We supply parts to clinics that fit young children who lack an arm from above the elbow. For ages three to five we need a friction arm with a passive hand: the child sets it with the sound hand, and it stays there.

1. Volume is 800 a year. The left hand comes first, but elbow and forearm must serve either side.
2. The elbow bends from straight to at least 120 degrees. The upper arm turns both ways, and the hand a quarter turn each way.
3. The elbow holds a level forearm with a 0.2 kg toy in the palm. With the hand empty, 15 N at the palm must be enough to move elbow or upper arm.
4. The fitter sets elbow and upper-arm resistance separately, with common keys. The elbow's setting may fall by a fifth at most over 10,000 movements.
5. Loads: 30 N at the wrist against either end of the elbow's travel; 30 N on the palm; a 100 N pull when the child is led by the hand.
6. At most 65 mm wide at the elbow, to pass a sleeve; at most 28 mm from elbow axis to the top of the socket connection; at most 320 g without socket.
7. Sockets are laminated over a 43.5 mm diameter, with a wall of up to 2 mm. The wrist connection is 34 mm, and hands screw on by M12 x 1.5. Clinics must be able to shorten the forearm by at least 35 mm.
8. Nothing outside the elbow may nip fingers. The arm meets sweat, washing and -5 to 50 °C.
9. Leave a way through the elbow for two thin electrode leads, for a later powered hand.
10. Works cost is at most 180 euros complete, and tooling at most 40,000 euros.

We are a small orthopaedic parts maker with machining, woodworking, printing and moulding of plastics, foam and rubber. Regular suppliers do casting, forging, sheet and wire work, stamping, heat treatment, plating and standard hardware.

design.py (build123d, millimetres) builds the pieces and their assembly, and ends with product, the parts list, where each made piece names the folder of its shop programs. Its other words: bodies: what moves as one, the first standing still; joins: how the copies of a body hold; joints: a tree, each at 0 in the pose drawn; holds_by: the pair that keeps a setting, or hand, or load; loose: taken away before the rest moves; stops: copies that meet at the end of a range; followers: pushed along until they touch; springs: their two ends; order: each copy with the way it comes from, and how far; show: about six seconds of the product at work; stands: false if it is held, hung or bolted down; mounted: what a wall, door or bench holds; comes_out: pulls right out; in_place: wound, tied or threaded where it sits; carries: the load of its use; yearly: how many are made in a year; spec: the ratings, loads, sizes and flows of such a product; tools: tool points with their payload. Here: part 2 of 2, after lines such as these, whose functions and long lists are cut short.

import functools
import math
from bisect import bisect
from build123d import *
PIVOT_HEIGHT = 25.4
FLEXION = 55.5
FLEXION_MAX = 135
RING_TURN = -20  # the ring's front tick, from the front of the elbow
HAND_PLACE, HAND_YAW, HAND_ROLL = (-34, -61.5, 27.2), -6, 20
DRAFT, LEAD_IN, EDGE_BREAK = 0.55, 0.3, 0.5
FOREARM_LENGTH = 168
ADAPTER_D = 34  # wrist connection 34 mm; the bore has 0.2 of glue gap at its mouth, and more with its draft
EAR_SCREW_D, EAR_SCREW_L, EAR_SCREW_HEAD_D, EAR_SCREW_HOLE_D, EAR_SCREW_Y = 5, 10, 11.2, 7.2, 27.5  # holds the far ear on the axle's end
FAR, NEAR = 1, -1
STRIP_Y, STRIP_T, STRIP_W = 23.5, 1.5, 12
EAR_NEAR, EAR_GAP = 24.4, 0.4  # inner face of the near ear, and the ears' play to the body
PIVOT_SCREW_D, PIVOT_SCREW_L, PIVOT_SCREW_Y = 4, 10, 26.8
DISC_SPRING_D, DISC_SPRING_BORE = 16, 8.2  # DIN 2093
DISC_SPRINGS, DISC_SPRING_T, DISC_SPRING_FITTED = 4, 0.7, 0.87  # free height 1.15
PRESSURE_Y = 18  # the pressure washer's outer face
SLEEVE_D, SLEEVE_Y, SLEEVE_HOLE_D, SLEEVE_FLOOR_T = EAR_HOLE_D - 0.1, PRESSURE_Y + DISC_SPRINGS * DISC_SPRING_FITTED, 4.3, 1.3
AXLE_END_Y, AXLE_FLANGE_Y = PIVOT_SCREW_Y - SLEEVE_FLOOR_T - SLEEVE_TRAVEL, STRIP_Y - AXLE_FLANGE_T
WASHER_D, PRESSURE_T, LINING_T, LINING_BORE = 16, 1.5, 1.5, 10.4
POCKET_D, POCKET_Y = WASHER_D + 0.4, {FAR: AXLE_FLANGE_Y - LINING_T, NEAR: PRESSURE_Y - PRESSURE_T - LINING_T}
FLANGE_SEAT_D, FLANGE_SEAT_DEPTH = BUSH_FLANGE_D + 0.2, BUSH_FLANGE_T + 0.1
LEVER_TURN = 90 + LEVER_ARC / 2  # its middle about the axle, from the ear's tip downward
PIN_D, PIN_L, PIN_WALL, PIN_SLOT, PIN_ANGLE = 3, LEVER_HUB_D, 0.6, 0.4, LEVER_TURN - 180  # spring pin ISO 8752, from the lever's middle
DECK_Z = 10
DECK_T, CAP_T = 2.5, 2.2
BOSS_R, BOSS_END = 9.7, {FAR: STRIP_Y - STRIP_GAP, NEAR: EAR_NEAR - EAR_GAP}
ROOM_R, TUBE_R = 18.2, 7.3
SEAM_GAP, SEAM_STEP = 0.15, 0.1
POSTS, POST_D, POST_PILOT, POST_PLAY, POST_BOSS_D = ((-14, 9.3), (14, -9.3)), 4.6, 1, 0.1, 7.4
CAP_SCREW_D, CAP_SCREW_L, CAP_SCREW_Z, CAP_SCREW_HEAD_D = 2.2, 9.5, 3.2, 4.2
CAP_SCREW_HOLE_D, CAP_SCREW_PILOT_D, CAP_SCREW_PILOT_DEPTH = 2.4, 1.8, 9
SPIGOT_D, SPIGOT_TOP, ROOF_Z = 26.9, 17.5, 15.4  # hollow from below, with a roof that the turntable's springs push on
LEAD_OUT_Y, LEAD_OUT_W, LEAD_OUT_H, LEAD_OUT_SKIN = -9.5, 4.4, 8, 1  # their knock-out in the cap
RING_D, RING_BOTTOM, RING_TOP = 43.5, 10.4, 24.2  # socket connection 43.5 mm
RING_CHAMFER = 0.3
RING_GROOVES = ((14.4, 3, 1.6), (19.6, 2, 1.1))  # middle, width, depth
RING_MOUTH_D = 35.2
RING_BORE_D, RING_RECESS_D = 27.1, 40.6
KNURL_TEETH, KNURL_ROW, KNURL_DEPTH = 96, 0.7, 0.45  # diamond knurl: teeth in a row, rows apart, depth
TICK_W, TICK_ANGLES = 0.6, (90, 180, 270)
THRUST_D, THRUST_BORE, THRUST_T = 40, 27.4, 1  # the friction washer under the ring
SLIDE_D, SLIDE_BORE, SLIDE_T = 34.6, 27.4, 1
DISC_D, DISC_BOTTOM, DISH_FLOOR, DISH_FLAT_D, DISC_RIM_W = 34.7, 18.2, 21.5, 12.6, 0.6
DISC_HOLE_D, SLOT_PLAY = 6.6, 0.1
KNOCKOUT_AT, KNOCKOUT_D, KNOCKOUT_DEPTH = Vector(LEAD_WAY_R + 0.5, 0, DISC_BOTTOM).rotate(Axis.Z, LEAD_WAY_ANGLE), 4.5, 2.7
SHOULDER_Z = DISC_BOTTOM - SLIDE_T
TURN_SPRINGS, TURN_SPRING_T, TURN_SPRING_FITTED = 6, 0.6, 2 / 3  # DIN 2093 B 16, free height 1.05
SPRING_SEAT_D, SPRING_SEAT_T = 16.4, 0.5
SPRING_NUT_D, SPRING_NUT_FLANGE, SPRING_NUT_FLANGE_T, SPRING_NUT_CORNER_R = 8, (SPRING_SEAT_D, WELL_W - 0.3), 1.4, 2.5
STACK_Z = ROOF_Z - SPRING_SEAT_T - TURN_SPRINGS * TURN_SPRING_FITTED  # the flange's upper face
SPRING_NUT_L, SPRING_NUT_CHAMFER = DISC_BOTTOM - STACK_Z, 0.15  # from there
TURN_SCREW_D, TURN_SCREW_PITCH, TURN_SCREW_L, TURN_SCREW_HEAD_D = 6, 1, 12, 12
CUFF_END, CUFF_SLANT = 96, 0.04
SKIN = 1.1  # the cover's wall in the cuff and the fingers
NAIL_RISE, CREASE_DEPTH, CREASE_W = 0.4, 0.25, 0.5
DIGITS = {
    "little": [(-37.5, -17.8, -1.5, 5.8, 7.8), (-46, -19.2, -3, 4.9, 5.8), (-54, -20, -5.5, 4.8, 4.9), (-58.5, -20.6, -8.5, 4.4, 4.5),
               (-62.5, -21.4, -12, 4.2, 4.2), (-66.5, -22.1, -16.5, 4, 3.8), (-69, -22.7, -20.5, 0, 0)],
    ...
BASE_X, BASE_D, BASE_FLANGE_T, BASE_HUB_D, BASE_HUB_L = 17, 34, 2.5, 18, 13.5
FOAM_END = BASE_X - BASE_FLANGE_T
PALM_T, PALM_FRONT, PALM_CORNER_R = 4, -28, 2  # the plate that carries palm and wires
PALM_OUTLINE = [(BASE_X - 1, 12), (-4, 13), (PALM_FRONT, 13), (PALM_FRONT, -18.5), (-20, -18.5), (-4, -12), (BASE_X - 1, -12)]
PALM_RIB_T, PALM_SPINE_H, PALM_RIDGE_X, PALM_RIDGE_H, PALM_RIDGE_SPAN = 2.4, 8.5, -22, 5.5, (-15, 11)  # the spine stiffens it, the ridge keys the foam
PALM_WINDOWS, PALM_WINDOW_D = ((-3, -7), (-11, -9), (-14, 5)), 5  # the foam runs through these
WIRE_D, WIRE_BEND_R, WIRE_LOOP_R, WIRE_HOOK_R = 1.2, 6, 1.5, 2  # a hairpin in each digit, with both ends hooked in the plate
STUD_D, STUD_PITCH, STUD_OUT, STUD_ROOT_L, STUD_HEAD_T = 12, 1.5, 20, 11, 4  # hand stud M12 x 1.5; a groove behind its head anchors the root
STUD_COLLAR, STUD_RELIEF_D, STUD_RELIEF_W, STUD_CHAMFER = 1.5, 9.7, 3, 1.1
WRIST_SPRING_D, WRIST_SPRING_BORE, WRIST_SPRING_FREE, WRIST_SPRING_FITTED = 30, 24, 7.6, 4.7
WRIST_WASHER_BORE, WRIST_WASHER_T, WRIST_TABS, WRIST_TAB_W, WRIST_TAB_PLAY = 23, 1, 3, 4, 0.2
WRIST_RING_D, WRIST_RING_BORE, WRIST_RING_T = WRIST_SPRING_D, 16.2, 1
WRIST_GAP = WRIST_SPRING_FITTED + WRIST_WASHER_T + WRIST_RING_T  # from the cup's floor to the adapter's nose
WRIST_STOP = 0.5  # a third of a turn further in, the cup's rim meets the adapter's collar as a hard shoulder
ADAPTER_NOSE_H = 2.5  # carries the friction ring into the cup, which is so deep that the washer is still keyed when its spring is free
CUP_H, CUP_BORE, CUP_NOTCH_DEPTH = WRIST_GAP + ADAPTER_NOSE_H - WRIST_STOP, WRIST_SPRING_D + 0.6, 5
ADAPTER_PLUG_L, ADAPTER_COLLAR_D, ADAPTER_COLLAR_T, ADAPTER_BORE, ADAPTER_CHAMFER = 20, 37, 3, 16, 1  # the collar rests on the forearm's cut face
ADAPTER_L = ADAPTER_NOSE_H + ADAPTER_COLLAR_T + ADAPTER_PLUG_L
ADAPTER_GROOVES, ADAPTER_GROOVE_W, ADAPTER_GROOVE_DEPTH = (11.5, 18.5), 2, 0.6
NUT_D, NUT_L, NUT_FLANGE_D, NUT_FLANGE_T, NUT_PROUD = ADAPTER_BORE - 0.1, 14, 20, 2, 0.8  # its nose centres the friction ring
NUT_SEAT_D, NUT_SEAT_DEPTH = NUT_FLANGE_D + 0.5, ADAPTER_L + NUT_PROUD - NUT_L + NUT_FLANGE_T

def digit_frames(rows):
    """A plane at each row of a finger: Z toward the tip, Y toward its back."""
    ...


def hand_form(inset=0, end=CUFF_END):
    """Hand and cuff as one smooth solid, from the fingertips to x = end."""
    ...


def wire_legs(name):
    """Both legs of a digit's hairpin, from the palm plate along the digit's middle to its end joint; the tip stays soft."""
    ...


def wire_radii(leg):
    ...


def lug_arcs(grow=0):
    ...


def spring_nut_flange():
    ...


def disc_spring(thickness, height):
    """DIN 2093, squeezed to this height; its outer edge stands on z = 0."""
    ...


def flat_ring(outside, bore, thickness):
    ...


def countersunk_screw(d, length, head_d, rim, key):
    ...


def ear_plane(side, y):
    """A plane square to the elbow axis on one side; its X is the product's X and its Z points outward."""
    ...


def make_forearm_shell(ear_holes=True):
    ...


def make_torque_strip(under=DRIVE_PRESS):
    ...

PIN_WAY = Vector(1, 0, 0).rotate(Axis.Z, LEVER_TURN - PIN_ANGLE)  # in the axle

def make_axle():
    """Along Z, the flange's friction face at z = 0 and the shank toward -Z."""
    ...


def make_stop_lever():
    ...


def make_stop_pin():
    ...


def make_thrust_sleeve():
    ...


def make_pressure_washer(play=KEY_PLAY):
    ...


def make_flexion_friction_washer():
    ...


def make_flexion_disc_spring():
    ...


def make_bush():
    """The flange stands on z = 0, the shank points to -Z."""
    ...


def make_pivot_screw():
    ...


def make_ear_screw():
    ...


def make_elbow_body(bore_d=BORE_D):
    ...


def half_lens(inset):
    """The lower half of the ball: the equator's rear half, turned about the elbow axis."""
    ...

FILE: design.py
def make_elbow_cap():
    with BuildPart() as cap:
        add(half_lens(SEAM_STEP))
        add(half_lens(CAP_T), mode=Mode.SUBTRACT)
        # two posts, tied to the wall, which stand in the body's seats and take the screws
        with BuildPart():
            with BuildSketch():
                with Locations(*((x + math.copysign(3, x), y) for x, y in POSTS)):
                    SlotCenterToCenter(6, POST_D)
            extrude(amount=-16, taper=-1)
            add(half_lens(CAP_T / 2), mode=Mode.INTERSECT)
        with Locations(*POSTS):
            Cylinder(POST_D / 2, POST_PILOT, align=(Align.CENTER, Align.CENTER, Align.MIN))
        chamfer(cap.edges().group_by(Axis.Z)[-1], LEAD_IN)
        with Locations(*((x, y, POST_PILOT) for x, y in POSTS)):
            for mouth, end, depth in ((CAP_SCREW_PILOT_D + 0.1, CAP_SCREW_PILOT_D - 0.1, CAP_SCREW_PILOT_DEPTH), (CAP_SCREW_HOLE_D, CAP_SCREW_PILOT_D, 0.5)):
                Cone(end / 2, mouth / 2, depth, align=(Align.CENTER, Align.CENTER, Align.MAX), mode=Mode.SUBTRACT)
        # knock-out, through which the leads go on into the forearm
        with BuildPart(mode=Mode.SUBTRACT):
            with BuildSketch():
                with Locations((-ROOM_R, LEAD_OUT_Y)):
                    Rectangle(10, LEAD_OUT_W)
            extrude(amount=-LEAD_OUT_H, taper=2)
            add(half_lens(LEAD_OUT_SKIN), mode=Mode.INTERSECT)
        # saddles on the bosses
        Cylinder(BOSS_R + SEAM_GAP, 2 * EAR_NEAR, rotation=(90, 0, 0), mode=Mode.SUBTRACT)
    return cap.part


def make_cap_screw():
    r, head, high = CAP_SCREW_D / 2, CAP_SCREW_HEAD_D / 2, 1.8
    with BuildPart() as screw:
        with BuildSketch(Plane.XZ):
            Polygon((0, high), (0, -CAP_SCREW_L), (0.2, -CAP_SCREW_L), (r, 1.8 - CAP_SCREW_L), (r, 0), (head, 0), (head, 1.1), (1.4, high), align=None)
        revolve(axis=Axis.Z)
        with BuildSketch(Plane.XY.offset(high)):  # cross recess
            Rectangle(2, 0.5)
            Rectangle(0.5, 2)
        extrude(amount=-1.1, mode=Mode.SUBTRACT)
    return screw.part


def make_spring_nut():
    """Tapped M6; the springs stand on z = 0, round its shank."""
    with BuildPart() as nut:
        extrude(spring_nut_flange(), -SPRING_NUT_FLANGE_T)
        Cylinder(SPRING_NUT_D / 2, SPRING_NUT_L, align=(Align.CENTER, Align.CENTER, Align.MIN))
        chamfer(nut.edges().sort_by(Axis.Z)[-1], SPRING_NUT_CHAMFER)
        with Locations((0, 0, SPRING_NUT_L)):
            CounterSinkHole(TURN_SCREW_D / 2, DISC_HOLE_D / 2, counter_sink_angle=90)
    return nut.part


def knurl_band(z0, z1):
    """A band of diamonds: staggered rows of pyramids, whose tips lie on the ring's outside."""
    rows, count = round((z1 - z0) / KNURL_ROW), 2 * KNURL_TEETH
    grid = [[Vector(RING_D / 2 - KNURL_DEPTH * ((j + k) % 2), 0, z0 + (z1 - z0) * k / rows).rotate(Axis.Z, 360 * j / count) for j in range(count)] for k in range(rows + 1)]
    facets = [grid[0], grid[-1]]
    for k, (low, high) in enumerate(zip(grid, grid[1:])):
        for j in range(count):
            corners = [low[j - 1], low[j], high[j], high[j - 1]]
            a, b, c, d = corners if (j + k) % 2 == 0 else corners[1:] + corners[:1]  # a valley runs from a to c
            facets += [(a, b, c), (a, c, d)]
    return Solid(Shell([Face(Wire.make_polygon(facet)) for facet in facets]))


def make_lamination_ring():
    r, c, recess, root = RING_D / 2, RING_CHAMFER, DECK_Z + THRUST_T, RING_D / 2 - KNURL_DEPTH - 0.05
    (deep_z, deep_w, _), (fine_z, fine_w, _) = RING_GROOVES
    with BuildPart() as ring:
        with BuildSketch(Plane.XZ):
            Polygon((0, RING_BOTTOM), (r - c, RING_BOTTOM), (r, RING_BOTTOM + c), (r, deep_z), (root, deep_z), (root, RING_TOP), (0, RING_TOP), align=None)
            for z, width, depth in RING_GROOVES:  # the socket's laminate is tied into these
                with Locations((r, z)):
                    SlotOverall(2 * depth, width, mode=Mode.SUBTRACT)
        revolve(axis=Axis.Z)
        add([knurl_band(deep_z + deep_w / 2, fine_z - fine_w / 2), knurl_band(fine_z + fine_w / 2, RING_TOP - c)])
        with BuildSketch(Plane.XZ):
            Polygon((0, RING_BOTTOM), (0, RING_TOP), (RING_MOUTH_D / 2 + LEAD_IN, RING_TOP), (RING_MOUTH_D / 2, RING_TOP - LEAD_IN), (RING_MOUTH_D / 2, SHOULDER_Z),
                    (RING_BORE_D / 2, SHOULDER_Z), (RING_BORE_D / 2, recess + LEAD_IN), (RING_BORE_D / 2 + LEAD_IN, recess), (RING_RECESS_D / 2, recess), (RING_RECESS_D / 2, RING_BOTTOM), align=None)
        revolve(axis=Axis.Z, mode=Mode.SUBTRACT)
        # alignment ticks at the front and both sides
        for angle in TICK_ANGLES:
            with BuildSketch(Plane((0, 0, RING_TOP), z_dir=Vector(1, 0, 0).rotate(Axis.Z, angle))):
                RegularPolygon(TICK_W / 2, 4)
            extrude(amount=RING_D, mode=Mode.SUBTRACT)
    return ring.part


def make_clamp_disc():
    r = DISC_D / 2
    with BuildPart() as disc:
        with BuildSketch(Plane.XZ):
            with BuildLine():
                Polyline((DISH_FLAT_D / 2, DISH_FLOOR), (0, DISH_FLOOR), (0, DISC_BOTTOM), (r - LEAD_IN, DISC_BOTTOM), (r, DISC_BOTTOM + LEAD_IN),
                         (r, RING_TOP), (r - DISC_RIM_W, RING_TOP))
                TangentArc((DISH_FLAT_D / 2, DISH_FLOOR), (r - DISC_RIM_W, RING_TOP), tangent=(1, 0))
            make_face()
        revolve(axis=Axis.Z)
        with Locations((0, 0, DISH_FLOOR)):
            CounterSinkHole(DISC_HOLE_D / 2, DISH_FLAT_D / 2, counter_sink_angle=90)
        with BuildSketch(Plane.XY.offset(DISC_BOTTOM)):
            add(lug_arcs(SLOT_PLAY))
        extrude(amount=RING_TOP - DISC_BOTTOM, mode=Mode.SUBTRACT)
        # knock-out over the passage for the leads
        with Locations(KNOCKOUT_AT):
            Cylinder(KNOCKOUT_D / 2, KNOCKOUT_DEPTH, align=(Align.CENTER, Align.CENTER, Align.MIN), mode=Mode.SUBTRACT)
    return disc.part


def make_turntable_friction_washer():
    return flat_ring(THRUST_D, THRUST_BORE, THRUST_T)


def make_slide_washer():
    return flat_ring(SLIDE_D, SLIDE_BORE, SLIDE_T)


def make_spring_seat():
    """Keeps the top spring's edge off the plastic roof."""
    return flat_ring(SPRING_SEAT_D, DISC_SPRING_BORE, SPRING_SEAT_T)


def make_turntable_spring():
    return disc_spring(TURN_SPRING_T, TURN_SPRING_FITTED)


def make_rotation_screw():
    return countersunk_screw(TURN_SCREW_D, TURN_SCREW_L, TURN_SCREW_HEAD_D, rim=0.3, key=4)


# ---------------------------------------------------------------- hand
def hand_outside():
    """The hand's outer form, with nails and the creases over the finger joints."""
    with BuildPart() as nails:
        for rows in DIGITS.values():
            pad, wide = digit_frames(rows)[-1], rows[-2][3]
            with BuildSketch(Plane(pad.from_local_coords((0, 1.2, -0.3 * wide)), pad.z_dir, pad.y_dir)):
                RectangleRounded(1.8 * wide, 1.3 * wide, 0.5 * wide)
            extrude(amount=5)
        add(hand_form(-NAIL_RISE), mode=Mode.INTERSECT)
    with BuildPart() as creases:
        for name, rows in DIGITS.items():
            frames = digit_frames(rows)
            for k, offsets in ((3, (-0.9, 0.9)),) if name == "thumb" else ((2, (-2.3, -0.6, 1.2)), (4, (-2.4,))):
                frame, wide = frames[k], rows[k][3]
                with BuildSketch(Plane(frame.from_local_coords((0, 2, 0)), frame.z_dir, frame.y_dir)):
                    for along in offsets:
                        with Locations((along, 0)):
                            Rectangle(CREASE_W, wide * (1.2 - 0.15 * abs(along)))
                extrude(amount=5)
        add(hand_form(CREASE_DEPTH), mode=Mode.SUBTRACT)
    with BuildPart() as hand:
        add(hand_form())
        add(nails.part)
        add(creases.part, mode=Mode.SUBTRACT)
    return hand.part


def make_hand_cover():
    with BuildPart() as cover:
        add(hand_outside())
        add(hand_form(SKIN, CUFF_END + 1), mode=Mode.SUBTRACT)
    return cover.part


def finger_wire(name):
    legs = wire_legs(name)
    with BuildPart() as wire:
        with BuildLine() as path:
            for leg in legs:
                FilletPolyline(leg, radius=wire_radii(leg))
            TangentArc(legs[0][-1], legs[1][-1], tangent=legs[0][-1] - legs[0][-2])
        with BuildSketch(Plane(legs[0][0], z_dir=legs[0][1] - legs[0][0])):
            Circle(WIRE_D / 2)
        sweep(path=path.wire())
    return wire.part


def make_thumb_wire():
    return finger_wire("thumb")


def make_index_wire():
    return finger_wire("index")


def make_middle_wire():
    return finger_wire("middle")


def make_ring_wire():
    return finger_wire("ring")


def make_little_wire():
    return finger_wire("little")


def make_hand_stud():
    """Along Z, with the base's wrist face at z = 0."""
    # its root is knurled, and drawn plain
    r = STUD_D / 2
    with BuildPart() as stud:
        with BuildSketch(Plane.XZ):
            Polygon((0, -STUD_ROOT_L), (r, -STUD_ROOT_L), (r, STUD_OUT - STUD_CHAMFER), (r - STUD_CHAMFER, STUD_OUT), (0, STUD_OUT), align=None)
            with Locations((r, STUD_COLLAR), (r, STUD_HEAD_T - STUD_ROOT_L)):
                Rectangle(STUD_D - STUD_RELIEF_D, STUD_RELIEF_W, align=(Align.CENTER, Align.MIN), mode=Mode.SUBTRACT)
        revolve(axis=Axis.Z)
    return stud.part


WRIST = Location(Plane((BASE_X, 0, 0), (0, 0, -1), (1, 0, 0)))  # the base's wrist face in the hand


def hand_inserts():
    """What the base is moulded round."""
    return [WRIST * make_hand_stud(), *map(finger_wire, DIGITS)]


def hand_core():
    """The spring's cup, wrist flange, hub and palm plate, without the room for the inserts."""
    r, hub, nose, cup, rim = BASE_D / 2, BASE_HUB_D / 2, BASE_X - BASE_HUB_L, CUP_BORE / 2, BASE_X + CUP_H
    lean = CUP_H * math.tan(math.radians(1))
    with BuildPart() as core:
        with BuildSketch() as profile:
            Polygon((BASE_X, 0), (BASE_X, cup - lean), (rim - LEAD_IN, cup), (rim, cup + LEAD_IN), (rim, r - lean), (BASE_X, r), (FOAM_END, r), (FOAM_END - 0.7, hub),
                    (nose + 0.5, hub), (nose, 0), align=None)
            fillet(profile.vertices().filter_by_position(Axis.Y, hub, hub), 1.5)
        revolve(axis=Axis.X)
        # notches for the tabs of the pressure washer
        with BuildSketch(Plane(WRIST * Pos(0, 0, CUP_H - CUP_NOTCH_DEPTH))):
            with PolarLocations(cup, WRIST_TABS):
                Rectangle(6, WRIST_TAB_W + WRIST_TAB_PLAY)
        extrude(amount=CUP_NOTCH_DEPTH, taper=-DRAFT, mode=Mode.SUBTRACT)
        with BuildSketch() as plate:
            Polygon(*PALM_OUTLINE, align=None)
            fillet(plate.vertices().filter_by_position(Axis.X, PALM_FRONT, 0), PALM_CORNER_R)
            with Locations(*PALM_WINDOWS):
                Circle(PALM_WINDOW_D / 2, mode=Mode.SUBTRACT)
        extrude(amount=PALM_T / 2, both=True)
        with BuildPart():
            with BuildSketch():
                Polygon((PALM_RIDGE_X, -PALM_RIB_T / 2), (nose + 2, -PALM_RIB_T / 2), (nose + 2, PALM_RIB_T / 2), (PALM_RIDGE_X, PALM_RIB_T / 2), align=None)
            extrude(amount=PALM_SPINE_H - 0.5, taper=1)
            with BuildSketch():
                with Locations((PALM_RIDGE_X, sum(PALM_RIDGE_SPAN) / 2)):
                    SlotOverall(PALM_RIDGE_SPAN[1] - PALM_RIDGE_SPAN[0], PALM_RIB_T, rotation=90)
            extrude(amount=PALM_SPINE_H, taper=1)
            split(bisect_by=Plane((PALM_RIDGE_X, 0, PALM_RIDGE_H), z_dir=(PALM_RIDGE_H - PALM_SPINE_H, 0, nose - PALM_RIDGE_X)), keep=Keep.BOTTOM)
            mirror(about=Plane.XY)
    return core.part


def make_hand_base():
    with BuildPart() as base:
        add(hand_core())
        add(hand_inserts(), mode=Mode.SUBTRACT)
    return base.part


def hand_skeleton():
    """What the foam is moulded over."""
    with BuildPart() as skeleton:
        add(hand_core())
        add(hand_inserts())
    return skeleton.part


def make_inner_hand():
    with BuildPart() as foam:
        add(hand_form(SKIN, FOAM_END))
        add(hand_skeleton(), mode=Mode.SUBTRACT)
    return foam.part


def make_wrist_spring():
    return flat_ring(WRIST_SPRING_D, WRIST_SPRING_BORE, WRIST_SPRING_FITTED)


def make_wrist_pressure_washer():
    r = WRIST_SPRING_D / 2
    with BuildPart() as washer:
        with BuildSketch():
            Circle(r)
            with PolarLocations(r, WRIST_TABS):
                RectangleRounded(BASE_D - WRIST_SPRING_D - 0.4, WRIST_TAB_W, EDGE_BREAK)
            Circle(WRIST_WASHER_BORE / 2, mode=Mode.SUBTRACT)
        extrude(amount=WRIST_WASHER_T)
    return washer.part


def make_wrist_friction_ring():
    return flat_ring(WRIST_RING_D, WRIST_RING_BORE, WRIST_RING_T)


def make_wrist_adapter():
    """Plug for the forearm's 34 mm wrist connection, with a nose, a collar and glue grooves; the hand's side is z = 0."""
    with BuildPart() as adapter:
        Cylinder(WRIST_RING_D / 2, ADAPTER_NOSE_H, align=(Align.CENTER, Align.CENTER, Align.MIN))
        with Locations((0, 0, ADAPTER_NOSE_H)):
            Cylinder(ADAPTER_D / 2, ADAPTER_L - ADAPTER_NOSE_H, align=(Align.CENTER, Align.CENTER, Align.MIN))
            Cylinder(ADAPTER_COLLAR_D / 2, ADAPTER_COLLAR_T, align=(Align.CENTER, Align.CENTER, Align.MIN))
        chamfer(adapter.edges().sort_by(Axis.Z)[-1], ADAPTER_CHAMFER)
        with BuildSketch(Plane.XZ):
            with Locations(*((ADAPTER_D / 2, z) for z in ADAPTER_GROOVES)):
                Rectangle(2 * ADAPTER_GROOVE_DEPTH, ADAPTER_GROOVE_W)
        revolve(axis=Axis.Z, mode=Mode.SUBTRACT)
        with Locations((0, 0, ADAPTER_L)):
            CounterBoreHole(ADAPTER_BORE / 2, NUT_SEAT_D / 2, NUT_SEAT_DEPTH)
    return adapter.part

def make_adapter_nut():
    """Flanged bush, tapped M12 x 1.5."""
    r = NUT_D / 2
    with BuildPart() as nut:
        with BuildSketch(Plane.XZ):
            Polygon((STUD_D / 2, 0), (r - EDGE_BREAK, 0), (r, EDGE_BREAK), (r, NUT_L - NUT_FLANGE_T), (NUT_FLANGE_D / 2, NUT_L - NUT_FLANGE_T), (NUT_FLANGE_D / 2, NUT_L), (STUD_D / 2, NUT_L), align=None)
        revolve(axis=Axis.Z)
    return nut.part


PIVOT = Pos(0, 0, PIVOT_HEIGHT)
ELBOW = PIVOT * Rot(0, 90 - FLEXION, 0)
LEVER = PIVOT * Location(ear_plane(NEAR, 0)) * Rot(0, 0, -LEVER_TURN)
HAND = Pos(HAND_PLACE) * Rot(0, 0, HAND_YAW) * Rot(HAND_ROLL, 0, 0)

if __name__ == "__main__":
    bush, lining, cap_screw, flexion_spring, turntable_spring = make_bush(), make_flexion_friction_washer(), make_cap_screw(), make_flexion_disc_spring(), make_turntable_spring()
    stack = [Pos(0, 0, STACK_Z + (k + k % 2) * TURN_SPRING_FITTED) * Rot(180 * (k % 2), 0, 0) for k in range(TURN_SPRINGS)]
    pack = [Plane((0, NEAR * (PRESSURE_Y + (k + 1) * DISC_SPRING_FITTED), 0), (1, 0, 0), (0, way, 0)) for k in range(0, DISC_SPRINGS, 2) for way in (FAR, NEAR)]
    assembly = Compound(children=[
        ELBOW * Rot(0, 0, RING_TURN) * make_lamination_ring(),  # Lamination ring-1
        ELBOW * make_elbow_body(),  # Elbow body-1
        ELBOW * make_elbow_cap(),  # Elbow cap-1
        *[ELBOW * Pos(x, y, CAP_SCREW_Z) * cap_screw for x, y in POSTS],  # Cap screw
        ELBOW * Pos(0, 0, STACK_Z) * make_spring_nut(),  # Spring nut-1
        ELBOW * Pos(0, 0, DECK_Z) * make_turntable_friction_washer(),  # Turntable friction washer-1
        ELBOW * Pos(0, 0, SHOULDER_Z) * make_slide_washer(),  # Slide washer-1
        ELBOW * Pos(0, 0, ROOF_Z - SPRING_SEAT_T) * make_spring_seat(),  # Spring seat-1
        *[ELBOW * place * turntable_spring for place in stack],  # Turntable spring
        ELBOW * make_clamp_disc(),  # Clamp disc-1
        ELBOW * Pos(0, 0, DISH_FLOOR) * make_rotation_screw(),  # Rotation screw-1
        *[ELBOW * Location(ear_plane(side, POCKET_Y[side] - FLANGE_SEAT_DEPTH)) * bush for side in (NEAR, FAR)],  # Bush
        *[ELBOW * Location(ear_plane(side, POCKET_Y[side])) * lining for side in (NEAR, FAR)],  # Flexion friction washer
        PIVOT * make_forearm_shell(),  # Forearm shell-1
        PIVOT * Location(ear_plane(NEAR, -STRIP_Y - STRIP_T)) * make_torque_strip(),  # Torque strip-1
        PIVOT * Location(ear_plane(FAR, AXLE_FLANGE_Y)) * make_axle(),  # Axle-1
        LEVER * make_stop_lever(),  # Stop lever-1
        LEVER * Rot(0, 0, PIN_ANGLE) * Rot(0, 90, 0) * make_stop_pin(),  # Stop pin-1
        PIVOT * Location(ear_plane(NEAR, PRESSURE_Y - PRESSURE_T)) * make_pressure_washer(),  # Pressure washer-1
        *[PIVOT * Location(place) * flexion_spring for place in pack],  # Flexion disc spring
        PIVOT * Location(ear_plane(NEAR, SLEEVE_Y)) * make_thrust_sleeve(),  # Thrust sleeve-1
        PIVOT * Location(ear_plane(NEAR, PIVOT_SCREW_Y)) * make_pivot_screw(),  # Pivot screw-1
        PIVOT * Location(ear_plane(FAR, EAR_SCREW_Y)) * make_ear_screw(),  # Ear screw-1
        HAND * make_hand_cover(),  # Hand cover-1
        HAND * make_inner_hand(),  # Inner hand-1
        HAND * make_thumb_wire(),  # Thumb wire-1
        HAND * make_index_wire(),  # Index wire-1
        HAND * make_middle_wire(),  # Middle wire-1
        HAND * make_ring_wire(),  # Ring wire-1
        HAND * make_little_wire(),  # Little wire-1
        HAND * make_hand_base(),  # Hand base-1
        HAND * WRIST * make_hand_stud(),  # Hand stud-1
        HAND * WRIST * make_wrist_spring(),  # Wrist spring-1
        HAND * WRIST * Pos(0, 0, WRIST_SPRING_FITTED) * make_wrist_pressure_washer(),  # Wrist pressure washer-1
        HAND * WRIST * Pos(0, 0, WRIST_GAP - WRIST_RING_T) * make_wrist_friction_ring(),  # Wrist friction ring-1
        HAND * WRIST * Pos(0, 0, WRIST_GAP) * make_wrist_adapter(),  # Wrist adapter-1
        HAND * WRIST * Pos(0, 0, WRIST_GAP - NUT_PROUD) * make_adapter_nut(),  # Adapter nut-1
    ])

SKIN_COLOUR = "#e8b884 plastic"
UPPER_ARM = [math.cos(math.radians(FLEXION)), 0, math.sin(math.radians(FLEXION))]
FOREARM_AXIS = [math.cos(math.radians(HAND_YAW)), math.sin(math.radians(HAND_YAW)), 0]
FINGER_WIRES = [f"{name.capitalize()} wire-1" for name in DIGITS]
STACK_COPIES = [f"Turntable spring-{k + 1}" for k in range(TURN_SPRINGS)]
DISC_COPIES = [f"Flexion disc spring-{k + 1}" for k in range(DISC_SPRINGS)]
CAP_SCREWS = [f"Cap screw-{k + 1}" for k in range(len(POSTS))]
PALM = [round(v, 1) for v in (HAND * Pos(PALM_RIDGE_X, 0, 0)).position]
WRIST_SPRING_ENDS = [list((HAND * WRIST * Pos(0, 0, z)).position) for z in (0, WRIST_SPRING_FITTED)]
WRIST_SEATED = -360 * WRIST_STOP / STUD_PITCH
DISC_SPRING = {"bought": "disc spring DIN 2093 B 16 (16 x 8.2 x 0.6, free height 1.05)", "material": "stainless spring steel 301", "finish": "stainless steel", "flexible": True}


def against(way):
    return [-v for v in way]


product = {
    "name": "Child's above-elbow friction arm with passive hand",
    "yearly": 800,
    "pieces": {
        "Lamination ring": {"folder": "lamination_ring", "material": "aluminium 6061-T6", "finish": "#d4af4a anodised aluminium"},
        "Elbow body": {"folder": "elbow_body", "material": "PA6-GF30", "finish": SKIN_COLOUR},
        "Elbow cap": {"folder": "elbow_cap", "material": "PA6-GF30", "finish": SKIN_COLOUR},
        "Cap screw": {"bought": f"TAPPING {CAP_SCREW_D}x{CAP_SCREW_L}", "finish": "stainless steel"},
        "Spring nut": {"folder": "spring_nut", "material": "stainless steel 303", "finish": "stainless steel",
                       "threads": [{"male": False, "d": TURN_SCREW_D, "pitch": TURN_SCREW_PITCH, "from": [0, 0, SPRING_NUT_L], "to": [0, 0, -SPRING_NUT_FLANGE_T]}]},
        "Turntable friction washer": {"folder": "turntable_friction_washer", "material": "acetal (POM)", "finish": "white plastic"},
        "Slide washer": {"folder": "slide_washer", "material": "acetal (POM)", "finish": "white plastic"},
        "Spring seat": {"folder": "spring_seat", "material": "stainless spring steel 301", "finish": "stainless steel"},
        "Turntable spring": DISC_SPRING,
        "Clamp disc": {"folder": "clamp_disc", "material": "aluminium 6061-T6", "finish": "#2b2b2e anodised aluminium"},
        "Rotation screw": {"bought": f"DIN 7991 M{TURN_SCREW_D}x{TURN_SCREW_L} countersunk socket screw with locking patch", "material": "stainless steel 304", "finish": "stainless steel",
                           "threads": [{"male": True, "d": TURN_SCREW_D, "pitch": TURN_SCREW_PITCH, "from": [0, 0, -3.3], "to": [0, 0, -TURN_SCREW_L]}]},
        "Bush": {"folder": "bush", "material": "acetal (POM)", "finish": "white plastic"},
        "Flexion friction washer": {"folder": "flexion_friction_washer", "material": "phenolic laminate", "finish": "brown plastic"},
        "Forearm shell": {"folder": "forearm_shell", "material": "PA6-GF30", "finish": SKIN_COLOUR},
        "Torque strip": {"folder": "torque_strip", "material": "stainless spring steel 301", "finish": "stainless steel"},
        "Pressure washer": {"folder": "pressure_washer", "material": "stainless spring steel 301", "finish": "stainless steel"},
        "Flexion disc spring": {**DISC_SPRING, "bought": "disc spring DIN 2093 (16 x 8.2 x 0.7, free height 1.15) with MoS2 dry film"},
        "Axle": {"folder": "axle", "material": "stainless steel 420", "finish": "stainless steel"},
        "Stop lever": {"folder": "stop_lever", "material": "aluminium 6061-T6", "finish": "anodised aluminium"},
        "Stop pin": {"bought": f"spring pin ISO 8752 {PIN_D} x {PIN_L}", "material": "stainless spring steel 301", "finish": "stainless steel"},
        "Ear screw": {"bought": f"ISO10642 M{EAR_SCREW_D}x{EAR_SCREW_L} with locking patch", "finish": "stainless steel"},
        "Thrust sleeve": {"folder": "thrust_sleeve", "material": "stainless steel 303", "finish": "stainless steel"},
        "Pivot screw": {"bought": f"ISO7380 M{PIVOT_SCREW_D}x{PIVOT_SCREW_L} with hexalobular socket and locking patch", "finish": "stainless steel"},
        "Hand cover": {"folder": "hand_cover", "material": "silicone", "finish": "#e3b896 rubber"},
        "Inner hand": {"folder": "inner_hand", "material": "foam", "finish": "#ead9b8 foam"},
        **{copy[:-2]: {"folder": copy[:-2].lower().replace(" ", "_"), "material": "stainless steel 304", "finish": "stainless steel"} for copy in FINGER_WIRES},
        "Hand base": {"folder": "hand_base", "material": "PA6-GF30", "finish": "white plastic"},
        "Hand stud": {"folder": "hand_stud", "material": "aluminium 6061-T6", "finish": "anodised aluminium",
                      "threads": [{"male": True, "d": STUD_D, "pitch": STUD_PITCH, "from": [0, 0, STUD_COLLAR + STUD_RELIEF_W], "to": [0, 0, STUD_OUT]}]},
        "Wrist spring": {"bought": f"crest-to-crest wave spring, bore {WRIST_SPRING_D}, shaft {WRIST_SPRING_BORE}, 3 turns, free length {WRIST_SPRING_FREE}, 38 N/mm",
                         "material": "stainless spring steel 301", "finish": "stainless steel", "grams": 2.2},
        "Wrist pressure washer": {"folder": "wrist_pressure_washer", "material": "stainless spring steel 301", "finish": "stainless steel"},
        "Wrist friction ring": {"folder": "wrist_friction_ring", "material": "cork", "finish": "#a9825a cork"},
        "Wrist adapter": {"folder": "wrist_adapter", "material": "beech", "finish": "beech"},
        "Adapter nut": {"folder": "adapter_nut", "material": "brass C360", "finish": "brass",
                        "threads": [{"male": False, "d": STUD_D, "pitch": STUD_PITCH, "from": [0, 0, 0], "to": [0, 0, NUT_L]}]},
    },
    "bodies": {
        "socket ring": ["Lamination ring-1"],
        "hand": ["Hand cover-1", "Inner hand-1", *FINGER_WIRES, "Hand base-1", "Hand stud-1", "Wrist spring-1"],
        "wrist washer": ["Wrist pressure washer-1"],
        "wrist adapter": ["Wrist adapter-1", "Adapter nut-1", "Wrist friction ring-1"],
        "elbow": ["Elbow body-1", "Elbow cap-1", *CAP_SCREWS, "Spring nut-1", "Turntable friction washer-1", "Slide washer-1", "Spring seat-1", *STACK_COPIES,
                  "Clamp disc-1", "Rotation screw-1", "Bush-1", "Bush-2", "Flexion friction washer-1", "Flexion friction washer-2"],
        "forearm": ["Forearm shell-1", "Torque strip-1", "Axle-1", "Stop lever-1", "Stop pin-1", "Pressure washer-1", *DISC_COPIES, "Thrust sleeve-1", "Pivot screw-1", "Ear screw-1"],
    },
    "joins": [
        *[[f"Bush-{k}", "Elbow body-1", "press"] for k in (1, 2)],
        ["Torque strip-1", "Axle-1", "press"], ["Stop pin-1", "Axle-1", "press"], ["Stop pin-1", "Stop lever-1", "press"],
        *[["Hand base-1", insert, "overmould"] for insert in ("Hand stud-1", *FINGER_WIRES)],
        ["Inner hand-1", "Hand base-1", "overmould"], ["Wrist friction ring-1", "Wrist adapter-1", "glue"], ["Adapter nut-1", "Wrist adapter-1", "glue"],
    ],
    "joints": [
        {"name": "upper-arm rotation", "type": "hinge", "on": "socket ring", "moves": "elbow", "at": [0, 0, PIVOT_HEIGHT], "axis": UPPER_ARM,
         "holds_by": ["Turntable friction washer-1", "Lamination ring-1"]},  # the slide washer holds the other half
        {"name": "elbow flexion", "type": "hinge", "on": "elbow", "moves": "forearm", "at": [0, 0, PIVOT_HEIGHT], "axis": [0, 1, 0], "range": [-FLEXION, FLEXION_MAX - FLEXION],
         "holds_by": ["Flexion friction washer-1", "Pressure washer-1"]},  # the axle's flange on the far washer holds the other half
        {"name": "unfitted hand", "type": "slide", "on": "socket ring", "moves": "hand", "at": HAND_PLACE, "axis": [0, -1, 0], "range": [0, 150], "loose": True},
        # once fitted, the adapter stands and the hand turns, a quarter turn each way; further out it unscrews. Unfitted, the adapter is the one that moves
        {"name": "wrist rotation", "type": "screw", "on": "hand", "moves": "wrist adapter", "at": HAND_PLACE, "axis": FOREARM_AXIS, "pitch": STUD_PITCH,
         "range": [WRIST_SEATED, 360 * math.ceil((STUD_OUT - WRIST_GAP + NUT_PROUD) / STUD_PITCH)], "comes_out": True, "holds_by": ["Wrist friction ring-1", "Wrist pressure washer-1"]},
        # no axis of the arm: the washer slides in the cup's notches, and its spring keeps it on the friction ring, as far as the spring's free length
        {"name": "wrist washer", "type": "slide", "on": "hand", "moves": "wrist washer", "at": WRIST_SPRING_ENDS[1], "axis": FOREARM_AXIS,
         "range": [-WRIST_STOP, WRIST_SPRING_FREE - WRIST_SPRING_FITTED]},
    ],
    "stops": [
        {"joint": "elbow flexion", "at": -FLEXION, "between": ["Stop lever-1", "Elbow body-1"]},
        {"joint": "elbow flexion", "at": FLEXION_MAX - FLEXION, "between": ["Stop lever-1", "Elbow body-1"]},
        {"joint": "wrist rotation", "at": WRIST_SEATED, "between": ["Wrist adapter-1", "Hand base-1"]},
    ],
    "followers": [{"joint": "wrist washer", "between": ["Wrist pressure washer-1", "Wrist friction ring-1"], "toward": 1}],
    "springs": [{"copy": "Wrist spring-1", "from": ["hand", WRIST_SPRING_ENDS[0]], "to": ["wrist washer", WRIST_SPRING_ENDS[1]]}],
    "order": [
        {"group": "axle", "steps": [{"put": ["Axle-1"]}, {"put": ["Torque strip-1"], "from": [0, FAR, 0], "travel": 10}]},
        {"group": "spring stack", "steps": [{"put": ["Spring nut-1"]}, *[{"put": [copy], "from": UPPER_ARM, "travel": 12} for copy in (*STACK_COPIES, "Spring seat-1")]]},
        {"group": "elbow", "steps": [  # the whole pivot is built in the open, and then slides between the ears; nothing is glued, so it comes apart the same way
            {"put": ["Elbow body-1"]},
            {"put": ["@spring stack"], "from": against(UPPER_ARM), "travel": 30},  # the lever's hub keeps the nut in its key while the screw is out
            *[{"put": [f"{piece}-{k}"], "from": [0, side, 0], "travel": 20} for k, side in ((1, NEAR), (2, FAR)) for piece in ("Bush", "Flexion friction washer")],
            {"put": ["Stop lever-1"], "from": against(UPPER_ARM), "travel": 25},
            {"put": ["@axle"], "from": [0, FAR, 0], "travel": 55},
            {"put": ["Stop pin-1"], "from": [PIN_WAY.X, 0, -PIN_WAY.Y], "travel": 30},
            {"put": ["Elbow cap-1"], "from": against(UPPER_ARM), "travel": 25},
            {"put": CAP_SCREWS, "from": UPPER_ARM, "travel": 25},
            *[{"put": [copy], "from": [0, NEAR, 0], "travel": 15} for copy in ("Pressure washer-1", *DISC_COPIES)]]},
        {"put": ["Forearm shell-1"]},
        {"put": ["@elbow"], "from": [1, 0, 0], "travel": 55},
        {"put": ["Thrust sleeve-1"], "from": [0, NEAR, 0], "travel": 10},
        {"put": ["Ear screw-1"], "from": [0, FAR, 0], "travel": 20},
        {"put": ["Pivot screw-1"], "from": [0, NEAR, 0], "travel": 20},
        *[{"put": [copy], "from": UPPER_ARM, "travel": 25}
          for copy in ("Turntable friction washer-1", "Lamination ring-1", "Slide washer-1", "Clamp disc-1", "Rotation screw-1")],
        {"group": "adapter", "steps": [{"put": ["Wrist adapter-1"]}, {"put": ["Adapter nut-1"], "from": FOREARM_AXIS, "travel": 25},
                                       {"put": ["Wrist friction ring-1"], "from": against(FOREARM_AXIS), "travel": 10}]},
        {"group": "hand", "steps": [
            {"put": ["Hand stud-1", *FINGER_WIRES]},  # laid in the base's mould, which places and clocks them
            {"put": ["Hand base-1"], "from": [0, 0, 1], "travel": 20},
            {"put": ["Inner hand-1"], "in_place": "poured"},
            *[{"put": [copy], "from": FOREARM_AXIS, "travel": 25} for copy in ("Wrist spring-1", "Wrist pressure washer-1")],
            {"put": ["@adapter"], "from": FOREARM_AXIS, "travel": 20},
            {"put": ["Hand cover-1"], "from": against(FOREARM_AXIS), "travel": 190}]},  # stretched on like a glove
        {"put": ["@hand"], "from": [0, -1, 0], "travel": 40},
    ],
    "tools": [{"on": "Forearm shell-1", "at": [-FOREARM_LENGTH, 0, PIVOT_HEIGHT], "payload_kg": 0.35}],
    "show": [
        {"move": {"elbow flexion": FLEXION_MAX - FLEXION}, "seconds": 1.5},
        {"move": {"upper-arm rotation": 50}, "seconds": 0.9},
        {"move": {"upper-arm rotation": -70}, "seconds": 1.4},
        {"move": {"elbow flexion": 90 - FLEXION, "upper-arm rotation": -35}, "seconds": 0.9},
        {"move": {"upper-arm rotation": 0}, "seconds": 0.6},
        {"move": {"elbow flexion": 0}, "seconds": 0.8},
    ],
    # no drives, supply or cables: the child sets both axes with the sound hand, and friction holds them
    "spec": {
        "grams": 285,
        "mates": [["Hand stud-1", "M12x1.5"]],
        "loads": [{"joint": "elbow flexion", "newtons": 30}, {"on": "Forearm shell-1", "newtons": 100, "way": [-1, 0, 0], "at": [-FOREARM_LENGTH, 0, PIVOT_HEIGHT]},
                  {"on": "Hand base-1", "newtons": 100, "way": against(FOREARM_AXIS), "at": PALM}, {"on": "Hand base-1", "newtons": 30, "way": [0, 0, -1], "at": PALM}],
    },
    "carries": [{"on": ["Forearm shell-1"], "newtons": 3.5}],
    "stands": False,
    "mounted": ["Lamination ring-1"],
}
